**Kick-off: palletizing station with a six-axis collaborative arm, and its driverless pallet truck**

Small packing firms still stack cartons by hand. We will sell them, through our dealers, a station that does it beside their people, without a fence, and a truck that changes the pallets. Plan for 200 a year.

**Cartons**
- 392 × 372 × 270 mm, up to 40 kg, four a minute, from a conveyor 800 mm high.
- They stand tight together on the pallet, so their sides can't be held.
- A power cut must not drop one. If any other supply fails, there must be 4 s to set it down.

**Pallets**
- 1,200 × 1,100 × 130 mm with a 40 mm deck. Two tunnels, open to the floor, run lengthwise: 346 wide, 90 high, centres 482 apart.
- One place on each side of the station. Stacks reach 1,500 mm including the pallet; the tall ones hold lighter cartons.
- The truck takes 1,000 kg, lifts it 80 mm clear, drives at 0.8 m/s, climbs 2% and lasts an 8-hour shift.

**Site**
- Dusty packing halls, 5 to 40 °C. Floors fall up to 10 mm under the station, and there is no foundation.
- Station, both pallets and docked truck fit in 4.0 × 2.4 m. The truck is no wider than its pallet and passes 2.2 m doorways.
- Station and truck together weigh at most 1,300 kg. An ordinary fork-lift truck can move the station.
- Supply: 230 V single phase, 6.8 kW, 32 A socket; air at 7 bar, 500 l/min.

**Dealers**
- They fit their own tools: flange to ISO 9409-1-80-6-M8.
- They exchange any one drive of the arm on site.

**Standards:** ISO 10218, ISO/TS 15066, ISO 3691-4.

**Making:** we have machining, sheet metal, welding, coating and assembly, and the usual suppliers of castings, forgings, mouldings, extrusions, rubber, gears, circuit boards, motors and controls.

## Design

**How far and how high**

The worst carton is the last one in the top layer, at the pallet's far corner. I put the pallet's near edge 603 mm from the arm's first axis. The far carton's centre is then 1,590 mm out. Five layers end at 1,480 mm, and the last carton has to pass over its neighbours, so its top is at 1,750.

With the arm near the floor, the shoulder would be at about 360 mm. The wrist would then have to be 2.24 m from the shoulder. A lifting column would solve that, but adds a seventh drive. A fixed pedestal that raises the shoulder to 1,280 mm brings the distance down to 1.64 m. Links of 915 and 780 mm give 1,695. That settles the pedestal and the links.

Each joint stands beside the one before it. The elbow steps back 194 mm, so the load hangs only 44 mm to the side of the upper arm, which sees little twist.

**What the joints must hold**

A gripper of 4.5 kg comes on top of the 40. At 1,845 mm that is 44.5 × 9.81 × 1.845 = 805 N m at the shoulder. The arm's own mass brings it to about 1,345. At the pallet's far corner I estimate 1,180.

| | Needs, N m | Steady | Peak |
|---|---|---|---|
| Shoulder | 1,345 | 12 × 160 × 0.75 = 1,440 | 1,900 |
| Elbow | 580 | 5.6 × 160 × 0.75 = 670 | 1,100 |
| Wrist, carton upright | under 100 | 1.8 × 160 × 0.75 = 215 | 370 |

All six joints use a 160:1 strain wave set, a frameless 48 V motor and a crossed roller bearing. A geared servomotor would stand out sideways and leave no way through the middle. Here a hollow shaft turns with the output, and cables and hose run inside it. Three sizes are enough: base and shoulder share the largest, the elbow has the middle one, and the wrist has three small ones. The base bearing allows 2,000 N m of tilt against about 1,360. The shoulder's brake holds 16 × 160 = 2,560 N m.

To feel a person, each reducer reacts through an aluminium ring with a thin wall and a strain gauge. On the large joint the wall is 3 mm at a radius of 77, so 1,900 N m gives 1.9×10⁶ / (2π × 77² × 3) = 17 MPa. A push of 100 N at full reach is 185 N m, a tenth of that signal.

**Joints that come apart**

Each drive is one cartridge, which slides into its housing from the rear and is screwed from the front. Between joints a spigot enters a socket. Radial screws clamp it, and spring pins between them take torque without play. One pin is left out, so the parts only go together one way. A silicone band covers the row.

At 200 stations the housings come to 400, 200 and 600 a year. I sand cast them in A356-T6 and turn the seats in one chucking. The barrel's wall is 6.5 mm, which the process can fill, and a 5 mm blend leads into the thicker branch. The caps are PC-ABS mouldings, drafted 2°. The links are drawn 6061 tube, sawn, bonded and pinned to turned fittings and, at the elbow, to a casting. Output flanges are turned from 7075, because 6061 would yield under the screw heads.

**Holding a carton by its top**

Only the top is free, so I use vacuum through foam. Twenty ports of Ø46 at −0.35 bar give 20 × 1,662 mm² × 0.035 MPa = 1,160 N, three times the weight of 40 kg. A ball valve in each port shuts it when no carton covers it. Four ejectors sit inside the milled body. The air valve stays as it is without power. A 7 l tank falling from 7 to 2 bar gives 35 l of free air, which is 5 s at 420 l/min.

**Standing without a foundation**

The cabinet is 390 mm wide and would tip over with the arm stretched out. A T-shaped base of 10 and 20 mm plate spreads the feet, so the tipping line runs 530 mm from the first axis. With the station at 560 kg or more, 560 × 9.81 × 0.53 = 2.9 kN m stands against 1.35. The base, the pedestal and the cabinet's shell are welded from laser-cut plate and sheet and sawn tube, which suits 200 a year and needs no dies.

The sensors in the guide beams sit 85 mm high, level with the fork tunnels. I tilt them up by 10°, so that they see the edge of the pallet's deck.

**A truck that doesn't need a counterweight**

A counterbalanced truck would carry the load 0.73 m ahead of its wheels. With its own mass 0.3 m behind them it would need 2.4 t, and the limit for everything is 1.3. So legs run under the forks, with rollers at their tips. The pallet is open to the floor and allows this. Two rollers share 73% of the load, 367 kg each, plus a little of the truck, against a rating of 550.

The lowered forks top out at 80 mm, 10 under the deck. Their underside is at 70 and the legs' top at 68. In that height a plain leg is weak, so 12 mm plates box each pair toward the root. Stress there is about 100 MPa in S355.

The carriage slides on two Ø40 rods. The load's moment, 10 kN × 0.79 m, pushes on bushes 670 mm apart, 5.9 kN each, or 3.4 MPa. Load, carriage and friction come to about 13.5 kN, and the ball screw actuator is rated for 20.

The drive wheel gives 85 / 0.09 = 944 N. At 1,500 kg, 2% rolling resistance and a 2% ramp take 590.

**Power, cables and assembly**

Four fused 48 V feeds, a data cable and an air hose go up the pedestal and through the arm. Each joint has its own driver, whose heat crosses a spreader to the housing. Gear sets, motors, bearings, brakes, controllers, scanners, lidar, batteries and switches are bought.

The compressor stops with the mains, and an arm without power could only hold the carton until the tank is empty, 5 s later. So a 48 V buffer battery sits under the drive supply, on the back of the electrics plate. It gives 125 A for 10 s, which is all that the arm may draw, and the arm sets the carton down at once.

Assembly starts with base, pedestal and electrics. The cabinet is lowered over them and screwed to the pedestal. Then the arm grows joint by joint, with the cables threaded at each coupling. The caps follow, and then the gripper. Two doors give access to both sides of the electrics.

**Check against the brief**

- 40 kg: met on steady torque at the pallet's far corner, 1,180 N m against 1,440. Level and straight, the shoulder has only 7% in hand on an estimated arm mass, which is not proven until the arm is weighed. The carton must stay upright.
- Four a minute: to be tested. Two 90° swings at 100°/s take 1.8 s of the 15, but the arm must slow down near people. At full reach that speed is 3.2 m/s, and nothing on the station sees anyone before the carton touches them: work beside people without a fence is missed. Before release, safety laser scanners that also see people behind the stacked pallets must be added to slow the arm in time. The model doesn't have them yet: their number and places, their zones past truck and conveyor, and what they cost the cycle, have to be worked out.
- Conveyor at 800 mm and tight stacking: met. The gripper is 370 × 325, inside the carton's top, which is at 1,070 on the conveyor and puts the wrist only 126 mm above the shoulder.
- 1,500 mm stack on either side: met. At the far corner the carton's top can reach about 1,850.
- Power cut: the air lasts 5 s, and the buffer battery drives the arm meanwhile. At most, from the conveyor to the pallet's far corner, it has a 112° swing to make, 1.1 s, and 0.95 m to lift and lower at 0.5 m/s, 1.9 s. With 1 s for starting and stopping that is 4.0 s: met on paper at full speed, to be tested. Slowed to 0.25 m/s near people, the arm gets only 1.25 m far in 5 s, and the carton can still drop: missed. A nearer place to set it down, or more air, has to be worked out together with the scanners' zones. Air failure: 5 s by calculation, to be tested, as the vacuum weakens while the tank empties.
- Truck with 1,000 kg: the pallet rises 110 mm at the backrest. Forks, legs and uprights bend, which I estimate takes 20 to 25 of it at the tips, and the pallet's end, 207 mm beyond the end of the forks' level top, hangs lower still: 80 clear isn't shown. The bending there must be calculated and tested, and the stroke lengthened if it falls short. Speed 1.0 m/s: met. Ramp: met on force.
- Shift: 4.8 kWh against about 0.46 kW rolling loaded on the level gives 10 h: met on paper.
- Floor falling 10 mm: met at the levelling feet, which extend 16 mm with full thread, but not yet at the beams. Their feet are to be packed with slotted steel plates of 1, 2, 2 and 5 mm; a set for each must come with the station, and isn't in the model yet.
- Space: 3.57 × 2.05 m: met. Truck 920 wide and 1,911 high: met.
- Mass: 1,075 to 1,175 kg estimated: met, to be weighed.
- Fork-lift truck: met, with two pockets 225 wide and open up to 90 mm.
- Supply: 29.6 A and air 420 l/min: met on paper. 6.8 kW leaves nothing in hand: the two supplies give 6.24 kW, so they must be 92% efficient, which their makers have to confirm.
- Dust and 40 °C: the joints are sealed and the cabinet's air is filtered. The truck's hood has open vents. Dust in there and the drivers' temperature are to be tested.
- Tool flange: met, with six M8 on an 80 mm circle, a Ø50 pilot and an 8 mm dowel hole.
- Exchange of a drive: possible, but up to eleven blind pins have to be drawn at a coupling. To be tried with a dealer.
- Standards: ISO 10218 and ISO/TS 15066 don't allow an arm at full speed beside people whom nothing sees: missed until the scanners are there. The rest is to be tested, above all contact forces with a full carton. For the truck, ISO 3691-4 is open: forks first, only a camera and the sensors in the fork tips stop it. Safety-rated detection of people on that side must be settled before release.

The other weak spot is the truck's ground clearance. Its legs run 15 mm above the floor, so it needs smooth floors and gentle ramp ends. A sharp 2% crest takes 1,343 / 4 × 0.02 = 7 mm of that, and bending under load takes more. This stays open: I have to work out what is left, and ask the buyer about floors and ramps.

design.py (build123d, millimetres) builds the pieces and their assembly, and ends with product, the parts list, where each made piece names the folder of its shop programs. Its other words: bodies: what moves as one, the first standing still; joins: how the copies of a body hold; joints: a tree, each at 0 in the pose drawn; stops: copies that meet at the end of a range; couples: gears, screws, belts and cables; cables: drawn only; order: each copy with the way it comes from, and how far; show: about six seconds of the product at work; carries: the load of its use; yearly: how many are made in a year; spec: the ratings, loads, sizes and flows of such a product; drives: what moves each axis; tools: tool points with their payload. Part 1 of 6:

FILE: design.py
"""Palletizing station with a six-axis collaborative arm for 40 kg, and the driverless truck that fetches its pallets."""

import math
from collections import defaultdict, namedtuple
from functools import cache

from build123d import *


class Sizes:
    """A named list of sizes."""

    def __init__(self, **sizes):
        self.__dict__.update(sizes)


Bolts = namedtuple("Bolts", "m pcd count start", defaults=[0])  # a bolt circle: thread, diameter, number, first angle
Ring = namedtuple("Ring", "bore outside width")

# Metric screws
PITCH = {3: 0.5, 4: 0.7, 5: 0.8, 6: 1, 8: 1.25, 10: 1.5, 12: 1.75, 14: 2, 16: 2, 20: 2.5}
TAP_DRILL = {3: 2.5, 4: 3.3, 5: 4.2, 6: 5, 8: 6.8, 10: 8.5, 12: 10.2, 16: 14, 20: 17.5}
CLEAR = {3: 3.4, 4: 4.5, 5: 5.5, 6: 6.6, 8: 9, 10: 11, 12: 13.5, 14: 15.5, 20: 22}
HEAD = {3: 5.5, 4: 7, 5: 8.5, 6: 10, 8: 13, 10: 16, 12: 18, 14: 21, 20: 30}  # ISO 4762
KEY = {3: 2.5, 4: 3, 5: 4, 6: 5, 8: 6, 10: 8, 12: 10, 14: 12, 20: 17}
SUNK_HEAD = {4: 8.96, 5: 11.2, 6: 13.44, 8: 17.92}  # ISO 10642
BUTTON_HEAD = {4: (7.6, 2.2), 5: (9.5, 2.75), 6: (10.5, 3.3), 8: (14, 4.4)}  # ISO 7380
PILOT = 0.04  # play of a centring spigot
SLIP = 0.08  # play of a coupling
PRESS = 0.012  # grip of a bearing's seat, m5 or N7
RING_PRESS = 0.02  # grip of an encoder's ring, H6/p5
MOTOR_RING_PRESS = 0.04  # the same on the aluminium rotor shaft, which shrinks away from its ring in the cold
SEAL_GRIP = 0.25  # a lip seal is sold so much over its seat
GRIND_STOCK = 0.2
CLINCH = Sizes(hole=5.4, d=7.9, h=2, shank=0.9)  # self-clinching nut M4
BOND = 0.6  # play of a bonded tube: the drawn bore strays by 0.25, and beads in the adhesive keep the line even
RETAIN = 0.02  # play of a ring that is set with retaining compound
DRILL_POINT = 0.3  # height of a 118 degree point, in diameters
REAM_STOCK, REAM_RUN = 0.2, 3  # what the drill leaves for the reamer, and how far it runs on in a blind hole

UPPER_ARM, FOREARM = 915, 780
HEADING, SHOULDER_RISE, FOREARM_RISE, GRIPPER_TURN = 11, 57, -53.5, 0
GAP = 1  # between a housing and the branch that turns before it

# Couplings: a spigot in a branch. Under a band, radial screws clamp it, and spring pins between them carry torque and bending in shear
WIDE = Sizes(name="Wide", outside=168, spigot=150, depth=22, band=20, row=11, m=6, count=12, screw=16, pin=(8, 18))
NARROW = Sizes(name="Narrow", outside=140, spigot=122, depth=22, band=20, row=11, m=6, count=12, screw=16, pin=(8, 18))
WRIST = Sizes(name="Wrist", outside=110, spigot=96, depth=16, band=14, row=8, m=4, count=8, screw=12, pin=(5, 14))
BAND, BAND_GRIP, SCREW_SINK, SHOULDER = 1.5, 0.5, 0.5, 5
SEAT_RELIEF = 0.5  # a tube fitting seats on the branch's mouth, and its spigot ends so far short of the socket's floor

# The three joint sizes, along z from the housing's front face
LARGE = Sizes(
    name="Large", d=212, neck=198, nose=6, length=236, branch_z=96, branch_x=125, branch=WIDE, output=WIDE,
    cap=38, cap_drop=18, cap_wall=3, cap_ribs=8, front=16, seat=10, seal=Ring(135, 150, 8),
    gear=58, ratio=160, od=195, spline=25, pitch_d=147.3, cup=39, boss=92, boss_bore=46, boss_t=11, main=31, race=156, tilt=2000,
    ring_bolts=Bolts(10, 175, 12), cup_bolts=Bolts(14, 70, 8), out_bolts=Bolts(10, 98, 12, 15), dish=120, floor=10, dish_r=3,
    shaft=40, bore=35, small=Ring(40, 52, 7), big=Ring(70, 90, 10), lip=5, torque_flange=14, torque_wall=3, carrier=8, channel=22,
    motor=150, stack=33, coil=8, air_gap=116, rotor_bore=96, journal=50, rotor_bolts=Bolts(4, 60, 6, 30),
    tie_m=5, plate=5, brake=120, brake_h=26, brake_m=5, brake_screw=30, encoder=62, standoff=10, board=130, board_hole=37,
    motor_nm=12, rpm=2700, brake_nm=16, average=1570, peak=1900, speed=100,
    grams=dict(spline=2250, cup=900, cam=1500, inner=2950, outer=2500, stator=2050, rotor=750, brake=1350, disc=130))
MIDDLE = Sizes(
    name="Middle", d=180, neck=170, nose=5, length=198, branch_z=82, branch_x=112, branch=NARROW, output=WIDE,
    cap=34, cap_drop=16, cap_wall=3, cap_ribs=8, front=13, seat=8, seal=Ring(100, 115, 9),
    gear=45, ratio=160, od=155, spline=19, pitch_d=114.3, cup=31, boss=72, boss_bore=32, boss_t=9, main=25, race=116, tilt=750,
    ring_bolts=Bolts(8, 140, 12), cup_bolts=Bolts(12, 54, 8), out_bolts=Bolts(8, 84, 12, 15), dish=112, floor=11, dish_r=3,
    shaft=25, bore=21, small=Ring(25, 37, 7), big=Ring(50, 65, 7), lip=4, torque_flange=11, torque_wall=2.5, carrier=10, channel=22,
    motor=100, stack=35, coil=6, air_gap=76, rotor_bore=62, journal=34, rotor_bolts=Bolts(4, 42, 4, 45),
    tie_m=4, plate=5, brake=88, brake_h=20, brake_m=4, brake_screw=25, encoder=46, standoff=8, board=130, board_hole=37,
    motor_nm=5.6, rpm=3200, brake_nm=7, average=815, peak=1100, speed=120,
    grams=dict(spline=1100, cup=450, cam=750, inner=1350, outer=1450, stator=1000, rotor=340, brake=560, disc=60))
SMALL = Sizes(
    name="Small", d=128, neck=116, nose=8, length=143, branch_z=70, branch_x=79, branch=WRIST, output=WRIST,
    cap=27, cap_drop=12, cap_wall=2.5, cap_ribs=4, front=10, seat=7, seal=Ring(75, 86, 6),
    gear=32, ratio=160, od=110, spline=14, pitch_d=81.3, cup=24, boss=52, boss_bore=26, boss_t=6, main=20, race=84, tilt=310,
    ring_bolts=Bolts(5, 100, 12), cup_bolts=Bolts(8, 40, 8), out_bolts=Bolts(6, 63, 12, 15), dish=78, floor=8, dish_r=2,
    shaft=20, bore=17, small=Ring(20, 32, 7), big=Ring(45, 58, 7), lip=4, torque_flange=8.5, torque_wall=2, carrier=6, channel=12.5,
    motor=85, stack=18, coil=5, air_gap=64, rotor_bore=51, journal=30, rotor_bolts=Bolts(3, 37, 4, 45),
    tie_m=3, plate=4, brake=72, brake_h=14, brake_m=3, brake_screw=18, encoder=40, standoff=8, board=88, board_hole=24,
    motor_nm=1.8, rpm=4800, brake_nm=2.5, average=280, peak=370, speed=180,
    grams=dict(spline=410, cup=160, cam=300, inner=540, outer=540, stator=420, rotor=150, brake=260, disc=30))
JOINT_SIZES = LARGE, MIDDLE, SMALL
HOUSING_WALL, BLEND, GASKET, GASKET_SET, CAP_DRAFT, CAP_LUG, CAP_M = 6.5, 5, 1, 0.8, 2, 3, 3
COLLAR, PILOT_RIM, CUP_WALL, FLAT, ENCODER_W, BOARD_T, EFFICIENCY = 3, 2, 2.5, 1.5, 4, 1.6, 0.75
PASTE = 0.15  # between the stator carrier and the housing's bore, filled with thermal paste: heat crosses it, and torque doesn't
SPREADER = Sizes(t=3, gap=0.4, pad=0.5, pad_set=0.4, wing=-12)  # under the driver; its rim lies in paste too
LOCATOR, PEG, LEAD_NOTCH = (3, 8), 2, 8  # dowels of brake plate and brake, the encoder reader's pegs, the way of the gauge's lead
LOCATOR_SLOT = Sizes(length=4.5, width=3.03, depth=5)  # of each two dowels one stands in a hole, and one in a slot that points at it
LIGHT_BAR, LIGHT_X, LIGHT_FLANGE = (8, 56), -30, 1.5
LEAD_ANGLE, BRIDGE_ANGLE, BRAKE_ANGLE, GAUGE_ANGLE, READER_ANGLE, TOOL_ANGLE = 283, 300, 205, 22, 90, 180  # where the motor's leads leave it, and where the driver has its sockets

for size in JOINT_SIZES:  # the stack, front to rear
    size.z_cup = size.front + size.main
    size.z_spline = size.z_cup + size.cup
    size.z_carrier = size.z_spline + size.spline
    size.z_big = size.z_carrier + size.lip + 1
    size.z_hub = size.z_big + size.big.width - 2
    size.z_rotor = size.z_hub + 5
    size.z_stack = size.z_rotor + 2
    size.z_step = size.z_stack + size.stack + 2
    size.z_plate = size.z_stack + size.stack + size.coil + 2
    size.z_brake = size.z_plate + size.plate
    size.z_back = size.z_brake + size.brake_h
    size.z_motor_ring = size.z_back + 1
    size.z_output_ring = size.z_motor_ring + ENCODER_W + 1
    size.z_spreader = size.z_back + size.standoff
    size.z_board = size.z_spreader + SPREADER.t + SPREADER.pad_set
    size.rim = size.d - 2 * HOUSING_WALL
    size.ties = Bolts(size.tie_m, size.motor + 5 * size.tie_m, 3, 60)
    size.ring_bolts = size.ring_bolts._replace(start=size.ties.start)
    size.spline_bolts = size.ring_bolts._replace(start=size.ties.start - 180 / size.ring_bolts.count)
    size.brake_bolts = Bolts(size.brake_m, size.brake - 3 * size.brake_m, 3, 60)
    size.post_bolts = Bolts(3, 100 if size is LARGE else size.brake - 10, 3, 0)
    size.cap_bolts = Bolts(CAP_M, (size.d + size.rim) / 2, 3, 0)
    size.plugs = ((-31, 16), (22, 24)) if size is SMALL else ((-54, 5), (30, 32))  # 48 V from the shaft, and from the branch
    size.plug_pitch, size.plug_height = (6.5, 13) if size is SMALL else (9, 16)  # right-angle plugs, as mated
    size.data_plugs = ((17, 9), (31, -12)) if size is SMALL else ((23, -1), (52, -12))
    size.wire = {"Large": 5.5, "Middle": 3.2, "Small": 2}[size.name]  # the motor's leads: 10, 4 and 1.5 mm2
    size.socket_r = size.board / 2 - 9
    size.phase_r, size.phase_pitch = (35.5, 5) if size is SMALL else (53.5, 9)
    size.reader_holes = [(x, size.encoder / 2 + 6) for x in (-6, 6)]
    size.reader_pegs = [(0, size.encoder / 2 + y) for y in (2.5, 8.5)]
    size.ring_seats = size.journal - 2 * FLAT - 1, size.shaft - 1  # of the encoder's rings: on the rotor shaft, and on the hollow shaft

# Elbow, tubes and their end fittings
ELBOW = Sizes(rear=96, front=-92, collar=112, collar_z=-150, tube_z=-165, branch_x=111, wall=5, rim=162, rim_length=12)
UPPER_TUBE = Sizes(d=120, wall=5, spigot=60, pin=(8, 12))
FORE_TUBE = Sizes(d=96, wall=4, spigot=50, pin=(6, 10))
SHOULDER_END = Sizes(coupling=WIDE, tube=UPPER_TUBE, collar=28, taper=156)
ELBOW_END = Sizes(coupling=NARROW, tube=UPPER_TUBE, collar=26, taper=134)
WRIST_END = Sizes(coupling=WRIST, tube=FORE_TUBE, collar=22, taper=104)
UPPER_TUBE.length = UPPER_ARM - LARGE.branch_x - SHOULDER_END.collar - MIDDLE.branch_x - ELBOW_END.collar
FORE_TUBE.length = FOREARM + ELBOW.tube_z - SMALL.branch_x - WRIST_END.collar
FITTING_WALL = 5

# Foot
FOOT = Sizes(plate=196, t=14, corner=14, height=126, wall=9, flare=176, pad_x=96, pad_w=84, pad_z=(22, 96), plug_y=20, plug_z=50, plug_m=20, plug_pitch=1.5,
             small_z=80, small_m=16, dowel=8, spot=2)
FOOT_BOLTS = [(105 * math.cos(math.radians(a)), 105 * math.sin(math.radians(a))) for corner in (45, 135, 225, 315) for a in (corner - 9, corner + 9)]
FOOT_DOWELS = [(k * 84, k * 84) for k in (-1, 1)]
FOOT_SLOT = Sizes(length=10, width=8.03)  # takes the second dowel, and points at the first

# Tool flange to ISO 9409-1-80-6-M8, and the gripper
TOOL = Sizes(d=100, face=22, pilot=50, pilot_depth=6, bolts=Bolts(8, 80, 6), thread=12, dowel=8, dowel_depth=10, dowel_at=(0, 40))
ADAPTER = Sizes(pilot=4, t=8, tip=48, height=28, socket=22, bore=22, pin_z=17, pin_r=33)
STEM = Sizes(d=35, wall=4, length=196, pin=(5, 20), flange=78, flange_t=16, m=6, thread=10.5)
STEM_BOLTS = [(x, y) for x in (-10, 10) for y in (-30, 30)]
GRIPPER = Sizes(length=370, width=325, corner=12, body=26, roof=3, rim=10, rib=4, spine=88, spine_roof=7, boss=50, opening=16, pocket_r=10, plate=2, foam=10,
                port=46, valve=10, pitch=(72, 76), rows=(5, 4), m=4, thread=10, chamfer=2)
EJECTOR = Sizes(y=14, z=12.5, m=20, pitch=1.5, d=18, length=165)  # four cartridges, screwed in through the rim; their noses sit in the boss under the stem
EJECTOR_SEAL = Sizes(seat=17, mouth=33, play=0.1, nose=14, ring=14, cord=1.8, groove=2.4, at=5)  # an O-ring to ISO 3601 on each nose, in a reamed seat, keeps the compressed air from the vacuum
AIR_PORT = Sizes(x=-4.5, m=14, pitch=1.5, thread=8, depth=21)  # on the boss, inside the stem
SENSE_PORT = Sizes(x=9, m=5, thread=7)  # beside it, open to the vacuum through the gasket's window
GRIPPER_PORTS = [((i - 2) * GRIPPER.pitch[0], (k - 1.5) * GRIPPER.pitch[1]) for i in range(GRIPPER.rows[0]) for k in range(GRIPPER.rows[1])]
GRIPPER_SCREWS = [(x, k * (GRIPPER.width - GRIPPER.rim) / 2) for x in (-160, -54, 54, 160) for k in (-1, 1)]
GRIPPER_SCREWS += [(k * (GRIPPER.length - GRIPPER.rim) / 2, i * GRIPPER.pitch[1]) for i in (-1, 1) for k in (-1, 1)]
CARTON = (392, 372, 270)
HOSE = 8

# Base: a T of plate on levelling feet, with fork pockets and two guide beams
BASE = Sizes(top=140, deck=20, wall=10, bottom=8, front=-782, wing=-532, end=950, half=763, spine=386, pockets=(-292, 136), pocket=(225, 90), pad=80, pad_t=20, pad_z=30, foot_m=16, foot_hex=(12, 20), foot_top=66, nut=8,
             window_y=(530, 660), window_z=(40, 105))
BASE_RIBS = [x for start in BASE.pockets for x in (start - BASE.wall, start + BASE.pocket[0])]
BASE_FEET = [(x, k * (y - BASE.wall - BASE.pad / 2)) for k in (-1, 1) for x, y in (
    (BASE.front + BASE.wall + BASE.pad / 2, BASE.half), (BASE_RIBS[-1] + BASE.wall + BASE.pad / 2, BASE.spine), (BASE.end - BASE.wall - BASE.pad / 2, BASE.spine))]
BEAM = Sizes(side=90, wall=4, length=950, plate=10, x=-727, z=85, bolt=27, root_bolt=17, m=8, sensors=(155, 257), sensor_m=12, sensor_tilt=10, foot=50, foot_t=4, foot_bend=5,
             box=(32, 50, 80), box_at=68)
BEAM_BOLTS = [(i * BEAM.bolt, k * BEAM.bolt) for i in (-1, 1) for k in (-1, 1)]
BEAM_ROOT_BOLTS = [(i * BEAM.bolt, k * BEAM.root_bolt) for i in (-1, 1) for k in (-1, 1)]  # clear of the weld under the deck
BOX_BOLTS = [(-30, 0), (30, 0)]
SENSOR = Sizes(pitch=1, length=35, proud=2, truck_m=18)  # threaded barrels, M12 x 1 and M18 x 1 to IEC 60947-5-2
WIRE_HOLE, CABLE_HOLE, HARNESS_HOLE = 16, 24, 44
EARTH = Sizes(m=5, length=12, flange=(6.5, 1), lug=1, washer=0.6, deck=(180, -110), column=300, shell=(175, 340), skin=(210, 400), door=(360, 640))  # weld studs

# Pedestal
PEDESTAL = Sizes(side=200, wall=10, sole=300, sole_t=20, head=280, head_t=25, bolt=126, bore=100, ports=(290, 330, 370))
PEDESTAL_BOLTS = [(i * PEDESTAL.bolt, k * PEDESTAL.bolt) for i in (-1, 0, 1) for k in (-1, 0, 1) if i or k]

# Cabinet
CABINET = Sizes(nose=-277, end=823, half=195, top=1060, slope=285, t=2, corner=40, bend=4, plinth=6, lip=25, ledge=40, seams=(-77, 138), seam=2, post=30,
                lamps=(393, 130), screen=(283, -35), screen_size=(160, 240), screen_h=9, stop=(340, 147), start=(270, 147), inlet=(-85, 560), switch=(-85, 470), air=(85, 470), fan=(0, 560),
                vent=(0, 290), filter=(200, 230, 14))
CABINET.floor = BASE.top + CABINET.plinth
PEDESTAL_TOP = CABINET.top - CABINET.t - GASKET_SET  # the roof is screwed down on it, over a gasket
ROOF_BOLTS = [(i * 102, k * 124) for i in (-1, 1) for k in (-1, 1)]
DOOR = Sizes(x=(238, 765), z=(177, 1037), inset=30, gap=3, t=2, hinges=(273, 864), leaf=(25, 50, 4), knuckle=9, lock=(715, 660), tongue=47, ramp=2.5,
             spacer=3, weld=12, ledge=15, seal=(4, 14), foam=4.5, brace=20, brace_bend=50, brace_inset=37)
PLINTH_BOLTS = [(x, k * 172) for k in (-1, 1) for x in (280, 490, 700)]
DEVICE_THREAD, BUTTON_HOLE, DEVICE_DEPTH, FAN, FAN_HOLES, BEZEL, GLASS, GLASS_ROOM = 22, 22.5, 42, 120, 105, 10, 1, 1.5
PANEL = Sizes(x=(190, 735), height=650, t=5, bend=6, flange=60, bolts=[(x, -38) for x in (230, 470, 700)], pass_at=(470, 500), earth=(220, 300))  # the electrics' plate
Unit = namedtuple("Unit", "size side x z")  # screwed to the plate by two ears; side -1 faces the front door
UNITS = {
    "Controller": Unit((300, 170, 90), -1, 370, 650), "Control supply": Unit((130, 125, 110), -1, 640, 650), "Breaker": Unit((54, 85, 70), -1, 700, 400),
    "Contactor": Unit((55, 110, 100), -1, 560, 400), "Safety relay": Unit((45, 100, 115), -1, 400, 400), "Terminal block": Unit((120, 50, 45), -1, 280, 400),
    "Bus terminals": Unit((200, 70, 60), -1, 400, 250),
    "Drive supply": Unit((280, 180, 128), 1, 490, 650), "Braking resistor": Unit((60, 200, 30), 1, 300, 650),
    "Air valve": Unit((60, 80, 60), 1, 230, 470), "Air service unit": Unit((110, 110, 60), 1, 590, 420),
    "Buffer battery": Unit((130, 120, 125), 1, 367, 390)}
SECOND_CONTACTOR, EAR, EAR_T = 60, 9, 3
TANK = Sizes(x=465, y=80, length=520, d=146, z=80, ports=180, feet=(277, 40))  # compressed air

# Pallet and truck; y is measured from the truck's middle
PALLET = Sizes(length=1200, width=1100, height=130, deck=40, runner=136, windows=(320, 885), window=(226, 58), at=(-527, -1703))
TRUCK_Y = -1160
LEG = Sizes(tip=-320, t=20, z=(15, 68), y=225, between=82, corner=30, roller=64, roller_w=80, roller_x=-285, axle=20, axle_length=120, set_screw=(5, 6), plate=12, plate_from=0)
FORK_CLEARANCE = 10  # of the lowered forks under the pallet's deck
FORK = Sizes(length=1085, width=170, t=10, z=(15, PALLET.height - PALLET.deck - FORK_CLEARANCE), bend=15, doubler=(400, 40), nose=(65, 22), nose_t=6, nose_bend=14, nose_width=120, sensor_z=30)
FLOOR = Sizes(x=(800, 1245), z=38, t=12, half=460, corner=120, drive_hole=232, castor_hole=130, heel_x=850, drain=(1125, 423), slot=(1210, 160))
MAST = Sizes(x=(860, 930), half=440, width=60, wall=3, foot=38, top=1170, collar=6, inner=(62, 52), sleeve=1457, head=1600, bulkhead=6, bracket_x=852, bracket_z=890, port_z=700, power_port_z=860,
             lift_port_z=480, loop_port_z=280, panel_port=(280, 922), stop_z=971, isolator_z=1040, reset=(12, 1083), drain=(9, 58), tongue=(54, 45), tongue_play=0.2)
TIE = Sizes(top=950, rear=970, t=2, bend=3, keys=((885, 360), (948, 345)), screw_y=110)
TRUCK_DECK = Sizes(z=213, t=12, end=1215, corner=70, skirt=345, skirt_end=1185, skirt_cut=95, skirt_t=4, skirt_bend=6, ports=[(1075, -385), (1075, 385)], grille=(-145, 128))
HOOD = Sizes(end=1185, half=430, t=2, corner=30, shelf=(1020, 925), ledge=(1150, 780), bend=4, vent=(1080, 480), screen=(118, -165), screen_size=(130, 190), screen_h=22,
             start=(24, -165), charger=(1060, 720), screw_ys=(-180, -50, 50, 180), lug=20)
HEAD_BOX = Sizes(x=(843, 949), t=2, outline=[(440, 1602), (440, 1700), (260, 1765), (150, 1855)], bend=30, speaker_z=1642, baffle=(70, 4), bars=(25, 105), bar=(20, 6),
                 lidar=(100, 150), pod=(55, 300, 140), pod_z=1765, camera_z=1645, recess=(26, 10))
CARRIAGE = Sizes(x=765, t=8, half=410, depth=91, top=750, shelf=12, arm=(915, 372), stroke=120, rod=40, rod_at=(880, 334), rod_m=20, rod_thread=36, shim=2, bush=52, bush_bolts=34,
                 actuator_x=865, rib=72, play=4, sensor_z=110, notch=(40, 36))
GUARD = Sizes(x=849, half=400, top=915, foot=30, t=2, bend=3, bolts=[(831, y) for y in (-LEG.y, 0, LEG.y)])  # rides with the carriage, and shuts off the gap that the lift closes
DRIVE = Sizes(x=1058, wheel=180, width=60, flange=Bolts(8, 216, 6, 0), hole=194, castor=(1030, 265), castor_bolts=Bolts(8, 90, 4, 45), scanner=(1145, 392), steer_y=118)
BATTERY = Sizes(size=(170, 190, 420), at=(1050, 262), ear=98)
TRUCK_UNITS = [("Truck controller", Unit((300, 150, 70), 1, 0, 700)), ("Safety controller", Unit((70, 100, 100), 1, -310, 790)),
               *[("Contactor", Unit(UNITS["Contactor"].size, 1, y, 790)) for y in (215, 290)]]  # on the bulkhead


# ---------------------------------------------------------------- Features that many pieces share

UP = (Align.CENTER, Align.CENTER, Align.MIN)
DOWN = (Align.CENTER, Align.CENTER, Align.MAX)


def spots(bolts):
    """The centres of a bolt circle."""
    turns = [math.radians(bolts.start + 360 * k / bolts.count) for k in range(bolts.count)]
    return [(bolts.pcd / 2 * math.cos(a), bolts.pcd / 2 * math.sin(a)) for a in turns]


def polar(r, angle, z=0):
    return Vector(r * math.cos(math.radians(angle)), r * math.sin(math.radians(angle)), z)


def outline_of(points):
    """A flat outline from corners (x, y) or (x, y, radius)."""
    face = Face(Wire.make_polygon([p[:2] for p in points]))
    for p in points:
        if len(p) > 2:
            face = face.fillet_2d(p[2], [min(face.vertices(), key=lambda v: (Vector(v) - Vector(p[:2])).length)])
    return face if face.normal_at().Z > 0 else -face


def chamfered(profile):
    """The corners (r, z) or (r, z, radius) of a turned section given as (diameter, z), (diameter, z, chamfer) or (diameter, z, "R", radius)."""
    points, corners = [Vector(p[0] / 2, p[1]) for p in profile], []
    for k, point in enumerate(points):
        if len(profile[k]) == 3:
            corners += [tuple(point + (other - point).normalized() * profile[k][2])[:2] for other in (points[k - 1], points[(k + 1) % len(points)])]
        else:
            corners.append((point.X, point.Y, *profile[k][3:]))
    return corners


def turn(profile, mode=Mode.ADD):
    """Revolves a section about z."""
    revolve(Plane.XZ * outline_of(chamfered(profile)), Axis.Z, mode=mode)


def disc(d, z0, z1, mode=Mode.ADD, at=((0, 0),)):
    """Cylinders from z0 to z1."""
    add([Solid.make_cylinder(d / 2, abs(z1 - z0), Plane((x, y, min(z0, z1)))) for x, y in at], mode=mode)


def drill(at, d, z0, z1):
    """Holes along z."""
    disc(d, z0, z1, Mode.SUBTRACT, at)


def tap_blind(at, m, face, depth):
    """Blind threads from a face, upward if depth is positive; the tap drill runs on for three pitches."""
    drill(at, m, face, face + depth)
    drill(at, TAP_DRILL[m], face, face + depth + math.copysign(3 * PITCH[m], depth))


def ream_blind(at, d, face, depth):
    """Blind reamed holes from a face, upward if depth is positive, with the drill's run and point."""
    pilot, way = d - REAM_STOCK, math.copysign(1, depth)
    tip = face + depth + way * REAM_RUN
    hole = [(0, face), (d, face), (d, face + depth), (pilot, face + depth), (pilot, tip - way * pilot / 2 * math.tan(math.radians(20))), (0, tip)]
    add([Pos(x, y) * Solid.revolve(Plane.XZ * outline_of(chamfered(hole)), 360, Axis.Z) for x, y in at], mode=Mode.SUBTRACT)


def rod(d, start, way, length, mode=Mode.ADD):
    """A cylinder from a point, along a direction."""
    add(Solid.make_cylinder(d / 2, length, Plane(start, z_dir=way)), mode=mode)


def block(x, y, z, mode=Mode.ADD):
    """A box between pairs of coordinates."""
    add(Solid.make_box(x[1] - x[0], y[1] - y[0], z[1] - z[0], Plane((x[0], y[0], z[0]))), mode=mode)


def radial(coupling):
    """The directions of a coupling's screws, about z."""
    return [Vector(x, y) for x, y in spots(Bolts(coupling.m, 2, coupling.count, 180 / coupling.count))]


def pin_ways(coupling):
    """The directions of its pins: one between each two screws but the first, so that it goes together one way only."""
    return [Vector(x, y) for x, y in spots(Bolts(coupling.m, 2, coupling.count))[1:]]


def head_radius(coupling):
    return coupling.outside / 2 - BAND - SCREW_SINK


def cut_socket(coupling, mouth):
    """The female half of a coupling: bore, the band's seat, countersunk holes and pin holes. The plane's z points out of the mouth."""
    c, r = coupling, head_radius(coupling)
    bore = [(0, 5), (c.spigot + 1.6, 5), (c.spigot + 1.6, 0), (c.spigot, -0.8), (c.spigot, -c.depth), (0, -c.depth)]
    seat = [(c.outside - 2 * BAND, 5), (c.outside - 2 * BAND + 32, 5), (c.outside - 2 * BAND + 32, -c.band), (c.outside - 2 * BAND, -c.band)]
    hole = [(0, SCREW_SINK), (SUNK_HEAD[c.m] + 2 * SCREW_SINK, SCREW_SINK), (CLEAR[c.m], (CLEAR[c.m] - SUNK_HEAD[c.m]) / 2), (CLEAR[c.m], c.spigot / 2 - r - 1), (0, c.spigot / 2 - r - 1)]
    bore, seat, hole = (Solid.revolve(Plane.XZ * Face(Wire.make_polygon(chamfered(p))), 360, Axis.Z) for p in (bore, seat, hole))
    add([mouth * bore, mouth * seat], mode=Mode.SUBTRACT)
    add([mouth.location * Plane(way * r - Vector(0, 0, c.row), z_dir=way).location * hole for way in radial(c)], mode=Mode.SUBTRACT)
    add([mouth * Solid.make_cylinder(c.pin[0] / 2, r + 2 - c.spigot / 2, Plane(way * (r + 1) - Vector(0, 0, c.row), z_dir=-way)) for way in pin_ways(c)], mode=Mode.SUBTRACT)


def drill_spigot(coupling, mouth, inside):
    """The threads and pin holes of a coupling's male half, through to its bore; mouth is the z of the branch's mouth."""
    for d, ways in ((coupling.m, radial(coupling)), (coupling.pin[0], pin_ways(coupling))):
        add([Solid.make_cylinder(d / 2, (coupling.spigot - inside) / 2 + 2, Plane(way * (inside / 2 - 1) + Vector(0, 0, mouth - coupling.row), z_dir=way)) for way in ways], mode=Mode.SUBTRACT)


# ---------------------------------------------------------------- Standard parts


@cache
def make_socket_screw(m, length):
    with BuildPart() as screw:
        turn([(0, -length), (m, -length, 0.1 * m), (m, 0), (HEAD[m], 0), (HEAD[m], m, 0.1 * m), (0, m)])
        with BuildSketch(Plane.XY.offset(m)):
            RegularPolygon(KEY[m] / 2, 6, major_radius=False)
        extrude(amount=-0.55 * m, mode=Mode.SUBTRACT)
    return screw.part


@cache
def make_sunk_screw(m, length):
    with BuildPart() as screw:
        turn([(0, -length), (m, -length, 0.1 * m), (m, (m - SUNK_HEAD[m]) / 2), (SUNK_HEAD[m], 0), (0, 0)])
        with BuildSketch():
            RegularPolygon(KEY[m] * 0.4, 6, major_radius=False)
        extrude(amount=-0.44 * m, mode=Mode.SUBTRACT)
    return screw.part


@cache
def make_button_screw(m, length):
    d, h = BUTTON_HEAD[m]
    with BuildPart() as screw:
        turn([(0, -length), (m, -length, 0.1 * m), (m, 0), (d, 0), (d, 0.15 * h), (0.9 * d, 0.4 * h), (0.42 * d, h), (0, h)])
        with BuildSketch(Plane.XY.offset(h)):
            RegularPolygon(KEY[m] * 0.4, 6, major_radius=False)
        extrude(amount=-0.6 * h, mode=Mode.SUBTRACT)
    return screw.part


@cache
def make_set_screw(m, length):
    with BuildPart() as screw:
        turn([(0, -length), (m, -length, 0.12 * m), (m, 0), (0, 0)])
        with BuildSketch():
            RegularPolygon(m / 4, 6, major_radius=False)
        extrude(amount=-0.6 * m, mode=Mode.SUBTRACT)
    return screw.part


@cache
def make_nut(m, across_flats, height):
    with BuildPart() as nut:
        with BuildSketch():
            RegularPolygon(across_flats / 2, 6, major_radius=False)
            Circle(m / 2, mode=Mode.SUBTRACT)
        extrude(amount=height)
    return nut.part


@cache
def make_clinch_nut():
    c = CLINCH
    with BuildPart() as nut:
        turn([(4, -c.shank), (c.hole, -c.shank), (c.hole, 0), (c.d, 0), (c.d, c.h), (4, c.h)])
    return nut.part


@cache
def make_spring_pin(d, length):
    """ISO 8752, as it sits in its hole."""
    with BuildPart() as pin:
        turn([(0.62 * d, 0), (d + 0.03, 0, 0.1 * d), (d + 0.03, length, 0.1 * d), (0.62 * d, length)])
        block((-0.3, 0.3), (0, d), (0, length), Mode.SUBTRACT)
    return pin.part


@cache
def make_dowel(d, length):
    with BuildPart() as dowel:
        turn([(0, 0), (d, 0, 0.1 * d), (d, length, 0.1 * d), (0, length)])
    return dowel.part


@cache
def make_standoff(length):
    with BuildPart() as standoff:
        with BuildSketch():
            RegularPolygon(5.5 / 2, 6, major_radius=False)
        extrude(amount=length)
        disc(3, -6, 0)
        disc(3, length - 6, length, Mode.SUBTRACT)
    return standoff.part


@cache
def make_bearing_ring(ring, outer):
    split = ring.bore + 0.32 * (ring.outside - ring.bore)
    with BuildPart() as race:
        if outer:
            turn([(split, 0), (ring.outside, 0, 0.3), (ring.outside, ring.width, 0.3), (split, ring.width)])
        else:
            turn([(ring.bore, 0, 0.3), (split, 0), (split, ring.width), (ring.bore, ring.width, 0.3)])
    return race.part


@cache
def make_o_ring(bore, cord):
    with BuildPart() as ring:
        Torus((bore + cord) / 2, cord / 2)
    return ring.part


@cache
def make_lip_seal(ring):
    b, d, w = ring
    with BuildPart() as seal:
        turn([(b + 2, 0), (d + SEAL_GRIP, 0, 0.4), (d + SEAL_GRIP, w), (d - 2.4, w), (d - 2.4, 1.2), (b + 4, 1.2), (b + 3, 0.8 * w), (b, 0.8 * w), (b, 0.6 * w)])
    return seal.part


# ---------------------------------------------------------------- Joint housings and caps


def add_branch(coupling, z, reach):
    """A side branch along x, blended into the barrel."""
    rod(coupling.outside, (0, 0, z), (1, 0, 0), reach)
    fillet([e for e in edges() if e.geom_type not in (GeomType.CIRCLE, GeomType.LINE)], BLEND)


@cache
def housing_skin(s):
    with BuildPart() as skin:
        with BuildSketch(Plane.XZ.rotated((0, 0, 180))):
            with BuildLine():
                Polyline((s.neck / 2, 0), (0, 0), (0, s.length), (s.d / 2, s.length), (s.d / 2, s.nose))
                RadiusArc((s.d / 2, s.nose), (s.neck / 2, 0), 2 * s.nose)
            make_face()
        revolve(axis=Axis.Z)
        add_branch(s.branch, s.branch_z, s.branch_x)
    return skin.part


def housing_room(s, stock=0):
    """The bore behind the bearing's seat."""
    return [(0, s.front + s.seat + stock), (s.rim - 2 * stock, s.front + s.seat + stock), (s.rim - 2 * stock, s.length), (0, s.length)]


def housing_bores(s):
    """Seal seat, lip and bearing seat."""
    return [(0, 0), (s.seal.outside + 1.6, 0), (s.seal.outside, 0.8), (s.seal.outside, s.seal.width), (s.seal.outside - 5, s.seal.width), (s.seal.outside - 5, s.front),
            (s.od, s.front), (s.od, s.front + s.seat), (0, s.front + s.seat)]


def branch_mouth(z, reach):
    return Plane((reach, 0, z), x_dir=(0, 0, 1), z_dir=(1, 0, 0))


@cache
def make_housing(s):
    with BuildPart() as housing:
        add(housing_skin(s))
        turn(housing_room(s), Mode.SUBTRACT)
        rod(s.branch.spigot - 2 * SHOULDER, (0, 0, s.branch_z), (1, 0, 0), s.branch_x, Mode.SUBTRACT)
        turn(housing_bores(s), Mode.SUBTRACT)
        cut_socket(s.branch, branch_mouth(s.branch_z, s.branch_x))
        drill(spots(s.ring_bolts), CLEAR[s.ring_bolts.m], 0, s.front)
        drill(spots(s.ring_bolts), HEAD[s.ring_bolts.m] + 1, 0, s.ring_bolts.m + 0.5)
        tap_blind(spots(s.cap_bolts), CAP_M, s.length, -2.5 * CAP_M)
    return housing.part


def tube_spigot(tube):
    return tube.d - 2 * tube.wall - BOND


@cache
def elbow_skin():
    e, r = ELBOW, MIDDLE.d / 2
    with BuildPart() as skin:
        with BuildSketch(Plane.XZ.rotated((0, 0, 180))):
            with BuildLine():
                Polyline((e.collar / 2, e.collar_z), (e.collar / 2, e.tube_z), (0, e.tube_z), (0, e.rear), (r, e.rear), (r, e.front))
                Spline((r, e.front), (e.collar / 2, e.collar_z), tangents=[(0, -1), (-0.5, -1)])
            make_face()
        revolve(axis=Axis.Z)
        rod(WIDE.outside, (0, 0, 0), (1, 0, 0), e.branch_x)
        fillet([edge for edge in skin.edges() if edge.geom_type == GeomType.BSPLINE and edge.center().X > 0], BLEND)
    return skin.part


def elbow_room():
    e, inside, bore = ELBOW, MIDDLE.d - 2 * ELBOW.wall, tube_spigot(FORE_TUBE) - 2 * FITTING_WALL - 2
    end = e.tube_z - FORE_TUBE.spigot
    return [(0, end), (bore, end), (bore, e.tube_z + 6), (e.collar - 14, e.collar_z + 2), (inside - 22, e.front - 26), (inside - 5, e.front - 10), (inside, e.front + 2),
            (inside, e.rear - e.rim_length - 4), (e.rim, e.rear - e.rim_length), (e.rim, e.rear), (0, e.rear)]


@cache
def make_elbow():
    e, spigot = ELBOW, tube_spigot(FORE_TUBE)
    with BuildPart() as elbow:
        add(elbow_skin())
        turn([(0, e.tube_z), (spigot, e.tube_z), (spigot, e.tube_z - FORE_TUBE.spigot, 1), (0, e.tube_z - FORE_TUBE.spigot)])
        turn(elbow_room(), Mode.SUBTRACT)
        rod(WIDE.spigot - 2 * SHOULDER, (0, 0, 0), (1, 0, 0), e.branch_x, Mode.SUBTRACT)
        cut_socket(WIDE, branch_mouth(0, e.branch_x))
        rod(FORE_TUBE.pin[0], (0, -spigot, e.tube_z - FORE_TUBE.spigot / 2), (0, 1, 0), 2 * spigot, Mode.SUBTRACT)
        tap_blind(spots(MIDDLE.cap_bolts), CAP_M, e.rear, -2.5 * CAP_M)
    return elbow.part


def cap_slope(s):
    """Where the ribbed slope begins and ends, along x."""
    return round(-0.03 * s.d), round(0.31 * s.d)


@cache
def cap_form(s, inset):
    """The cap's outside, or with an inset the room under it; notches at the rim take the screws."""
    (x0, x1), r, lean = cap_slope(s), s.d / 2 - inset, math.tan(math.radians(CAP_DRAFT))
    high, low = s.cap - inset, s.cap - s.cap_drop - inset
    notch = HEAD[CAP_M] / 2 + 0.7 + inset
    with BuildPart() as form:
        Cone(r, r - s.cap * lean, s.cap, align=UP, rotation=(0, 0, 120))
        with BuildSketch(Plane.XZ):
            Polygon((-s.d, high), (x0, high), (x1, low), (s.d, low), (s.d, 2 * s.cap), (-s.d, 2 * s.cap), align=None)
        extrude(amount=s.d, both=True, mode=Mode.SUBTRACT)
        fillet([e for e in form.edges() if e.geom_type != GeomType.LINE and e.center().Z > 1], s.cap_wall + 1.5 - inset)
        with Locations(*[(x, y, 0 if inset else CAP_LUG) for x, y in spots(s.cap_bolts)]):
            Cone(notch, notch + s.cap * lean, s.cap, align=UP, mode=Mode.SUBTRACT)
    return form.part


def cap_openings(s):
    """Screw holes, the grooves between the ribs, and the wrist's window."""
    (x0, x1), cuts = cap_slope(s), []
    pitch = (x1 - x0) / s.cap_ribs
    for k in range(s.cap_ribs):
        x, z = x0 + (k + 0.5) * pitch, s.cap - s.cap_drop * (k + 0.5) / s.cap_ribs
        groove = Wire.make_polygon([(x - 2.4, -s.d, z + 2), (x - 1, -s.d, z - 0.7), (x + 1, -s.d, z - 1.2), (x + 2.4, -s.d, z + 2)])
        cuts.append(Solid.extrude(Face(groove), (0, 2 * s.d, 0)))
    cuts += [Solid.make_cylinder(CLEAR[CAP_M] / 2, CAP_LUG, Plane((x, y, 0))) for x, y in spots(s.cap_bolts)]
    if s is SMALL:
        cuts.append(Solid.make_box(*LIGHT_BAR, s.cap_wall, Plane((LIGHT_X - LIGHT_BAR[0] / 2, -LIGHT_BAR[1] / 2, s.cap - s.cap_wall))))
    return cuts


@cache
def make_cap(s):
    with BuildPart() as cap:
        add(cap_form(s, 0))
        add(cap_form(s, s.cap_wall), mode=Mode.SUBTRACT)
        add(cap_openings(s), mode=Mode.SUBTRACT)
    return cap.part


@cache
def make_light_bar():
    with BuildPart() as bar:
        Box(LIGHT_BAR[0] + 6, LIGHT_BAR[1] + 6, LIGHT_FLANGE, align=UP)
        Box(LIGHT_BAR[0] - 0.2, LIGHT_BAR[1] - 0.2, LIGHT_FLANGE + SMALL.cap_wall, align=UP)
    return bar.part


def gasket_outline(s):
    with BuildSketch() as outline:
        Circle(s.d / 2)
        Circle(s.rim / 2 - 1.3, mode=Mode.SUBTRACT)
        with Locations(spots(s.cap_bolts)):
            Circle(CLEAR[CAP_M] / 2, mode=Mode.SUBTRACT)
    return outline.sketch


@cache
def make_gasket(s):
    with BuildPart() as gasket:
        extrude(gasket_outline(s), GASKET)
    return gasket.part


@cache
def make_band(c):
    with BuildPart() as band:
        disc(c.outside, 0, c.band)
        disc(c.outside - 2 * (BAND + BAND_GRIP), 0, c.band, Mode.SUBTRACT)
    return band.part


# ---------------------------------------------------------------- Inside a joint


def shaft_collar(s):
    return s.boss_bore + 7


def flange_hub(s):
    """From the seal's running face round to the bore: the recess centres on the hollow shaft's collar."""
    face, recess = s.front + 1, shaft_collar(s) + PILOT
    return [(s.seal.bore, -GAP, "R", 1.5), (s.seal.bore, face, 1), (recess, face, 0.4), (recess, face - COLLAR), (s.bore, face - COLLAR)]


def output_flange_profile(s):
    c = s.output
    return [(s.bore, -s.floor, s.floor / 2), (s.dish, -s.floor, "R", s.dish_r), (s.dish, -GAP - c.depth, 0.5), (c.spigot - SLIP, -GAP - c.depth, 0.8), (c.spigot - SLIP, -GAP, 0.4), *flange_hub(s)]


def flange_holes(s):
    """(diameter, depth, directions) of the coupling's blind holes in an output flange: threads, their tap drills, and the pins' holes."""
    c, wall = s.output, head_radius(s.output) - s.output.spigot / 2
    thread = c.screw - wall + 1.5 * PITCH[c.m]
    return (c.m, thread, radial(c)), (TAP_DRILL[c.m], thread + 3 * PITCH[c.m], radial(c)), (c.pin[0], c.pin[1] - wall + 0.5, pin_ways(c))


@cache
def make_output_flange(s):
    with BuildPart() as flange:
        turn(output_flange_profile(s))
        drill(spots(s.out_bolts), CLEAR[s.out_bolts.m], -s.floor, s.front + 1)
        for (d, depth, ways), point in zip(flange_holes(s), (0, DRILL_POINT, DRILL_POINT)):
            hole = Solid.revolve(Plane.XZ * outline_of(chamfered([(0, 0), (d, 0), (d, depth), (0, depth + point * d)])), 360, Axis.Z)
            add([Plane(way * (s.output.spigot / 2) - Vector(0, 0, GAP + s.output.row), z_dir=-way) * hole for way in ways], mode=Mode.SUBTRACT)
    return flange.part


def tool_flange_profile():
    t = TOOL
    return [(SMALL.bore, t.pilot_depth - t.face, 0.5), (t.pilot, t.pilot_depth - t.face), (t.pilot, -t.face, 0.5), (t.d, -t.face, 1), (t.d, -GAP, 0.5), *flange_hub(SMALL)]


@cache
def make_tool_flange():
    t, s = TOOL, SMALL
    with BuildPart() as flange:  # ISO 9409-1-80-6-M8
        turn(tool_flange_profile())
        drill(spots(s.out_bolts), CLEAR[s.out_bolts.m], -t.face, s.front + 1)
        drill(spots(s.out_bolts), HEAD[s.out_bolts.m] + 1, -t.face, -s.floor)
        tap_blind(spots(t.bolts), t.bolts.m, -t.face, t.thread)
        ream_blind([t.dowel_at], t.dowel, -t.face, t.dowel_depth)
    return flange.part


def shaft_seats(s):
    """(diameter, from, to) of the ground seats: for the main bearing, the flexspline's pilot, and the pair under the cam."""
    return (s.boss_bore + PRESS, s.front + 1, s.z_cup - 1), (s.boss_bore - 0.01, s.z_cup - 1, s.z_cup + s.boss_t + 1), (s.shaft + PRESS, s.z_spline, s.z_spline + 2 * s.small.width)


def hollow_shaft_profile(s, stock=0):
    (main, face, cup), (pilot, _, boss), (pair, step, seat) = shaft_seats(s)
    ring, end = s.ring_seats[1] + RING_PRESS, s.z_output_ring + ENCODER_W
    nose = [(main + stock, boss, 0.8 + stock / 2)] if stock else [(main, cup), (pilot, cup), (pilot, boss, 0.8)]  # turned to one size, and ground to two
    return [(s.bore, face - COLLAR, 0.4), (shaft_collar(s), face - COLLAR, 0.4), (shaft_collar(s), face), (main + stock, face), *nose,
            (s.shaft + 3, boss), (s.shaft + 3, step, 0.3), (pair + stock, step), (pair + stock, seat), (s.shaft - PILOT, seat + 1), (s.shaft - PILOT, s.z_output_ring), (ring, s.z_output_ring),
            (ring, end, 0.3), (s.bore, end, 0.3)]


@cache
def make_hollow_shaft(s):
    with BuildPart() as shaft:
        turn(hollow_shaft_profile(s))
    return shaft.part


def race_line(s):
    """The line between the rings of the crossed roller bearing, with the rollers' vee."""
    middle, vee = s.front + s.main / 2, round(s.main / 4.5)
    return [(s.race - 6, s.front + 1), (s.race - 6, middle - vee), (s.race + vee - 2, middle), (s.race - 6, middle + vee), (s.race - 6, s.z_cup - 1)]


@cache
def make_main_inner(s):
    with BuildPart() as ring:
        turn([(s.boss_bore, s.front + 1, 0.3), *race_line(s), (s.boss, s.z_cup - 1), (s.boss, s.z_cup), (s.boss_bore, s.z_cup, 0.3)])
        drill(spots(s.out_bolts), s.out_bolts.m, s.front, s.z_cup - 3)
        drill(spots(s.cup_bolts), s.cup_bolts.m, s.front + 4, s.z_cup)
    return ring.part


@cache
def make_main_outer(s):
    with BuildPart() as ring:
        turn([(s.race, s.front), (s.od, s.front, 0.8), (s.od, s.z_cup, 0.5), (s.race, s.z_cup), (s.race, s.z_cup - 1), *race_line(s)[::-1], (s.race, s.front + 1)])
        drill(spots(s.ring_bolts), CLEAR[s.ring_bolts.m], s.front, s.z_cup)
    return ring.part


@cache
def make_flexspline(s):
    d, top = s.pitch_d, s.z_carrier - 1
    with BuildPart() as cup:
        turn([(s.boss_bore, s.z_cup), (s.boss, s.z_cup), (s.boss, s.z_cup + 1.5), (d - 2, s.z_cup + 1.5, 2), (d - 2, s.z_spline - 1), (d - 0.2, s.z_spline), (d - 0.2, top),
              (d - 4, top), (d - 4, s.z_cup + 2.5, 1.5), (s.boss, s.z_cup + 2.5), (s.boss, s.z_cup + s.boss_t), (s.boss_bore, s.z_cup + s.boss_t)])
        drill(spots(s.cup_bolts), CLEAR[s.cup_bolts.m], s.z_cup, s.z_spline)
    return cup.part


@cache
def make_circular_spline(s):
    with BuildPart() as ring:
        turn([(s.pitch_d, s.z_spline), (s.od, s.z_spline, 0.5), (s.od, s.z_carrier, 0.5), (s.pitch_d, s.z_carrier)])
        drill(spots(s.spline_bolts), CLEAR[s.spline_bolts.m], s.z_spline, s.z_carrier)
    return ring.part


@cache
def make_wave_generator(s):
    """The cam with its thin bearing and a hollow hub."""
    d, hub, seat, race = s.pitch_d - 4.1, s.big.bore + PRESS, s.z_spline + 2 * s.small.width, s.small.outside + RETAIN
    bore = s.small.outside - 3 if s is LARGE else s.shaft + 6
    with BuildPart() as cam:
        turn([(race, s.z_spline, 0.3), (d, s.z_spline, 0.8), (d, s.z_carrier - 1), (0.9 * d, s.z_carrier - 1), (0.9 * d, s.z_carrier - 6), (0.8 * d, s.z_carrier - 6),
              (0.8 * d, s.z_carrier - 1), (hub + 3, s.z_carrier - 1), (hub + 3, s.z_big), (hub, s.z_big), (hub, s.z_hub, 0.3), (bore, s.z_hub), (bore, seat), (race, seat)])
        drill(spots(s.rotor_bolts), s.rotor_bolts.m, s.z_hub - 9.5, s.z_hub)
    return cam.part


def torque_ring_profile(s):
    """Two flanges, with rims that centre bearing and circular spline, and the thin wall between them that twists."""
    bore, d, z0, z1 = math.ceil(s.pitch_d) + 3, s.od + 3, s.z_cup, s.z_spline
    waist = bore + 2 * s.torque_wall
    return [(bore, z0, 0.4), (s.od + PILOT, z0), (s.od + PILOT, z0 - PILOT_RIM, 0.3), (d, z0 - PILOT_RIM), (d, z0 + s.torque_flange), (waist, z0 + s.torque_flange),
            (waist, z1 - s.torque_flange), (d, z1 - s.torque_flange), (d, z1 + PILOT_RIM), (s.od + PILOT, z1 + PILOT_RIM, 0.3), (s.od + PILOT, z1), (bore, z1, 0.4)]


def lead_notch_x(s):
    return s.od / 2 + LEAD_NOTCH / 2 - 0.5


def notch_for_lead(s, z0, z1):
    """Keeps the gauge's lead inside the cartridge's outline as this slides into the housing."""
    drill([(lead_notch_x(s), 0)], LEAD_NOTCH, z0, z1)
    block((lead_notch_x(s), s.d), (-LEAD_NOTCH / 2, LEAD_NOTCH / 2), (z0, z1), Mode.SUBTRACT)


@cache
def make_torque_ring(s):
    with BuildPart() as ring:
        turn(torque_ring_profile(s))
        drill(spots(s.ring_bolts), s.ring_bolts.m, s.z_cup, s.z_cup + s.torque_flange)
        drill(spots(s.spline_bolts), s.spline_bolts.m, s.z_spline - s.torque_flange, s.z_spline)
        notch_for_lead(s, s.z_spline - s.torque_flange, s.z_carrier)
    return ring.part


@cache
def make_gauge(s):
    waist, middle = torque_ring_profile(s)[5][0], s.z_cup + s.cup / 2
    with BuildPart() as gauge:
        disc(waist + 1.6, middle - 2.5, middle + 2.5)
        disc(waist, middle - 2.5, middle + 2.5, Mode.SUBTRACT)
        block((0, s.od), (-10, 10), (0, s.length), Mode.INTERSECT)
    return gauge.part


def grease_seal(s):
    return Ring(s.big.bore + 3, s.big.outside, s.lip)


def carrier_profile(s):
    """Solid from the stator out to the housing's bore, which takes the motor's heat."""
    z, bearing, outside = s.z_carrier, s.big.outside + PILOT, s.rim - 2 * PASTE
    floor = s.z_stack - s.coil - 0.5
    return [(bearing, z, 0.4), (s.od + PILOT, z), (s.od + PILOT, z - PILOT_RIM, 0.3), (outside, z - PILOT_RIM, 0.8), (outside, s.z_plate, 0.5),
            (s.motor + PILOT, s.z_plate, 0.5), (s.motor + PILOT, s.z_stack), (s.motor - 4, s.z_stack), (s.motor - 4, floor),
            (bearing, floor, 0.4), (bearing, s.z_big), (bearing - 4, s.z_big), (bearing - 4, z + s.lip), (bearing, z + s.lip)]


def plate_dowels(s):
    return spots(s.ties._replace(start=0))[1:]


def brake_dowels(s):
    return spots(s.brake_bolts._replace(count=2, start=90))


def dowel_slot(place, z):
    """Upward from z. Both pairs of dowels lie along y."""
    with BuildSketch(Plane.XY.offset(z), mode=Mode.PRIVATE) as slot:
        with Locations(place):
            SlotOverall(LOCATOR_SLOT.length, LOCATOR_SLOT.width, 90)
    extrude(slot.sketch, LOCATOR_SLOT.depth, mode=Mode.SUBTRACT)


@cache
def make_stator_carrier(s):
    seat = s.z_carrier + s.carrier
    with BuildPart() as carrier:
        turn(carrier_profile(s))
        drill(spots(s.spline_bolts), CLEAR[s.spline_bolts.m], s.z_carrier, seat)
        drill(spots(s.spline_bolts), HEAD[s.spline_bolts.m] + 1, seat, s.z_plate)
        block((s.rim / 2 - s.channel, s.d), (-s.d, s.d), (seat, s.z_plate), Mode.SUBTRACT)  # the cables' way to the branch
        notch_for_lead(s, s.z_spline, seat)
        tap_blind(spots(s.ties), s.ties.m, s.z_plate, -2.5 * s.ties.m)
        ream_blind(plate_dowels(s)[:1], LOCATOR[0], s.z_plate, -LOCATOR_SLOT.depth)
        dowel_slot(plate_dowels(s)[1], s.z_plate - LOCATOR_SLOT.depth)
    return carrier.part


@cache
def make_stator(s):
    """Laminations, and the end windings of 18 coils."""
    z0, z1 = s.z_stack, s.z_stack + s.stack
    with BuildPart() as stator:
        turn([(s.air_gap, z0), (s.air_gap + 3, z0), (s.air_gap + 3, z0 - s.coil, 1.5), (s.motor - 6, z0 - s.coil, 1.5), (s.motor - 6, z0), (s.motor, z0), (s.motor, z1), (s.motor - 6, z1),
              (s.motor - 6, z1 + s.coil, 1.5), (s.air_gap + 3, z1 + s.coil, 1.5), (s.air_gap + 3, z1), (s.air_gap, z1)])
        with Locations((0, 0, z1 + 1)):
            with PolarLocations((s.motor + s.air_gap) / 4, 18):
                Box((s.motor - s.air_gap) / 2, 1.5, s.coil, align=UP, mode=Mode.SUBTRACT)
    return stator.part


@cache
def make_rotor(s):
    """A steel ring with 16 magnets."""
    with BuildPart() as rotor:
        disc(s.air_gap - 1.2, s.z_rotor, s.z_step)
        disc(s.rotor_bore, s.z_rotor, s.z_step, Mode.SUBTRACT)
        with Locations((0, 0, s.z_rotor)):
            with PolarLocations(s.air_gap / 2, 16):
                Box(6, 1, s.stack + 4, align=UP, mode=Mode.SUBTRACT)
    return rotor.part


def rotor_shaft_profile(s):
    hub, z, ring, end = s.big.bore, s.z_hub, s.ring_seats[0] + MOTOR_RING_PRESS, s.z_motor_ring + ENCODER_W
    return [(s.shaft + 2, z, 0.3), (hub - PILOT, z, 0.3), (hub - PILOT, z + 2), (hub + 3, z + 2), (hub + 3, z + 3), (s.rotor_bore + 4, z + 3), (s.rotor_bore + 4, s.z_rotor), (s.rotor_bore - PILOT, s.z_rotor),
            (s.rotor_bore - PILOT, s.z_step, 0.5), (s.journal - PILOT, s.z_step), (s.journal - PILOT, s.z_motor_ring, 0.4), (ring, s.z_motor_ring), (ring, end, 0.3), (s.shaft + 2, end, 0.3)]


@cache
def make_rotor_shaft(s):
    with BuildPart() as shaft:
        turn(rotor_shaft_profile(s))
        block((s.journal / 2 - FLAT, s.journal), (-s.journal, s.journal), (s.z_brake, s.length), Mode.SUBTRACT)  # drives the brake's disc
        drill(spots(s.rotor_bolts), CLEAR[s.rotor_bolts.m], s.z_hub, s.z_step)
    return shaft.part

def brake_plate_outline(s):
    """Closes the motor and is the brake's friction face; the notch lets the motor's leads out."""
    r, ear = s.motor / 2 + CUP_WALL, 1.5 * s.ties.m + 1
    with BuildSketch() as outline:
        Circle(r)
        with PolarLocations(s.ties.pcd / 2 - 5, 5, s.ties.start, 300):  # three ears for screws, two for dowels
            SlotCenterToCenter(10, 2 * ear)
        with PolarLocations(s.brake / 2 + 17, 1, LEAD_ANGLE):
            RectangleRounded(40, 3 * s.wire + 4, 3, mode=Mode.SUBTRACT)
        Circle(s.journal / 2 + 2, mode=Mode.SUBTRACT)
    return outline.sketch


@cache
def make_brake_plate(s):
    with BuildPart() as plate:
        extrude(brake_plate_outline(s), s.plate)
        drill(spots(s.ties), CLEAR[s.ties.m], 0, s.plate)
        drill(spots(s.brake_bolts), s.brake_m, 0, s.plate)
        drill(plate_dowels(s) + brake_dowels(s), LOCATOR[0], 0, s.plate)
    return plate.part


def brake_disc_d(s):
    return s.brake_bolts.pcd - 2 * s.brake_m - 2


@cache
def make_brake_body(s):
    """Coil, springs and armature."""
    z = s.z_brake + 4
    with BuildPart() as body:
        turn([(brake_disc_d(s) + 1, s.z_brake), (s.brake, s.z_brake), (s.brake, s.z_back, 0.8), (s.journal + 3, s.z_back), (s.journal + 3, z + 0.1), (brake_disc_d(s) + 1, z + 0.1)])
        drill(spots(s.brake_bolts), CLEAR[s.brake_m], s.z_brake, s.z_back)
        drill(spots(s.post_bolts) + s.reader_holes, 3, s.z_back - 7.5, s.z_back)
        drill(brake_dowels(s)[:1], LOCATOR[0] + 0.02, s.z_brake, s.z_brake + LOCATOR_SLOT.depth)
        dowel_slot(brake_dowels(s)[1], s.z_brake)
        drill(s.reader_pegs, PEG + 0.02, s.z_back - PEG - 1, s.z_back)
    return body.part


@cache
def make_brake_disc(s):
    with BuildPart() as rotor:
        with BuildSketch(Plane.XY.offset(s.z_brake + 0.1)):
            Circle(s.journal / 2)
            split(bisect_by=Plane.YZ.offset(s.journal / 2 - FLAT + 0.02), keep=Keep.BOTTOM)
        bore = extrude(amount=3.9, mode=Mode.PRIVATE)
        disc(brake_disc_d(s), s.z_brake + 0.1, s.z_brake + 4)
        add(bore, mode=Mode.SUBTRACT)
    return rotor.part


@cache
def make_encoder_ring(s, bore):
    with BuildPart() as ring:
        turn([(bore, 0, 0.3), (s.encoder, 0), (s.encoder, ENCODER_W), (bore, ENCODER_W)])
    return ring.part


@cache
def make_encoder_reader(s):
    y = s.encoder / 2 + 0.4
    with BuildPart() as reader:
        block((-10, 10), (y, y + 10), (s.z_back, s.z_back + 4))
        block((-10, 10), (y, y + 2.4), (s.z_back, s.z_output_ring + ENCODER_W))
        disc(PEG, s.z_back - PEG, s.z_back, at=s.reader_pegs)
        drill(s.reader_holes, CLEAR[3], s.z_back, s.z_board)
    return reader.part


def board_holes(s):
    """The large driver serves two joint sizes, and has the holes of both."""
    return spots(SMALL.post_bolts) if s is SMALL else spots(LARGE.post_bolts) + spots(MIDDLE.post_bolts)


@cache
def make_driver(s):
    with BuildPart() as board:
        disc(s.board, 0, BOARD_T)
        disc(s.board_hole, 0, BOARD_T, Mode.SUBTRACT)
        drill(board_holes(s), 3.2, 0, BOARD_T)
    return board.part


def pin_windows(s):
    """Room under the driver for the pins of its plugs; those of motor and brake run out to the edge."""
    with BuildSketch(mode=Mode.PRIVATE) as windows:
        with Locations(*s.plugs):
            SlotCenterToCenter(s.plug_pitch, s.plug_pitch + 1.5, 90)
        for r, angle, width in ((s.phase_r - 0.7 * s.phase_pitch, BRIDGE_ANGLE, 3.4 * s.phase_pitch), (s.socket_r - 4, BRAKE_ANGLE, 9)):
            with PolarLocations(r, 1, angle):
                Rectangle(s.d / 2, width, align=(Align.MIN, Align.CENTER))
    return windows.sketch
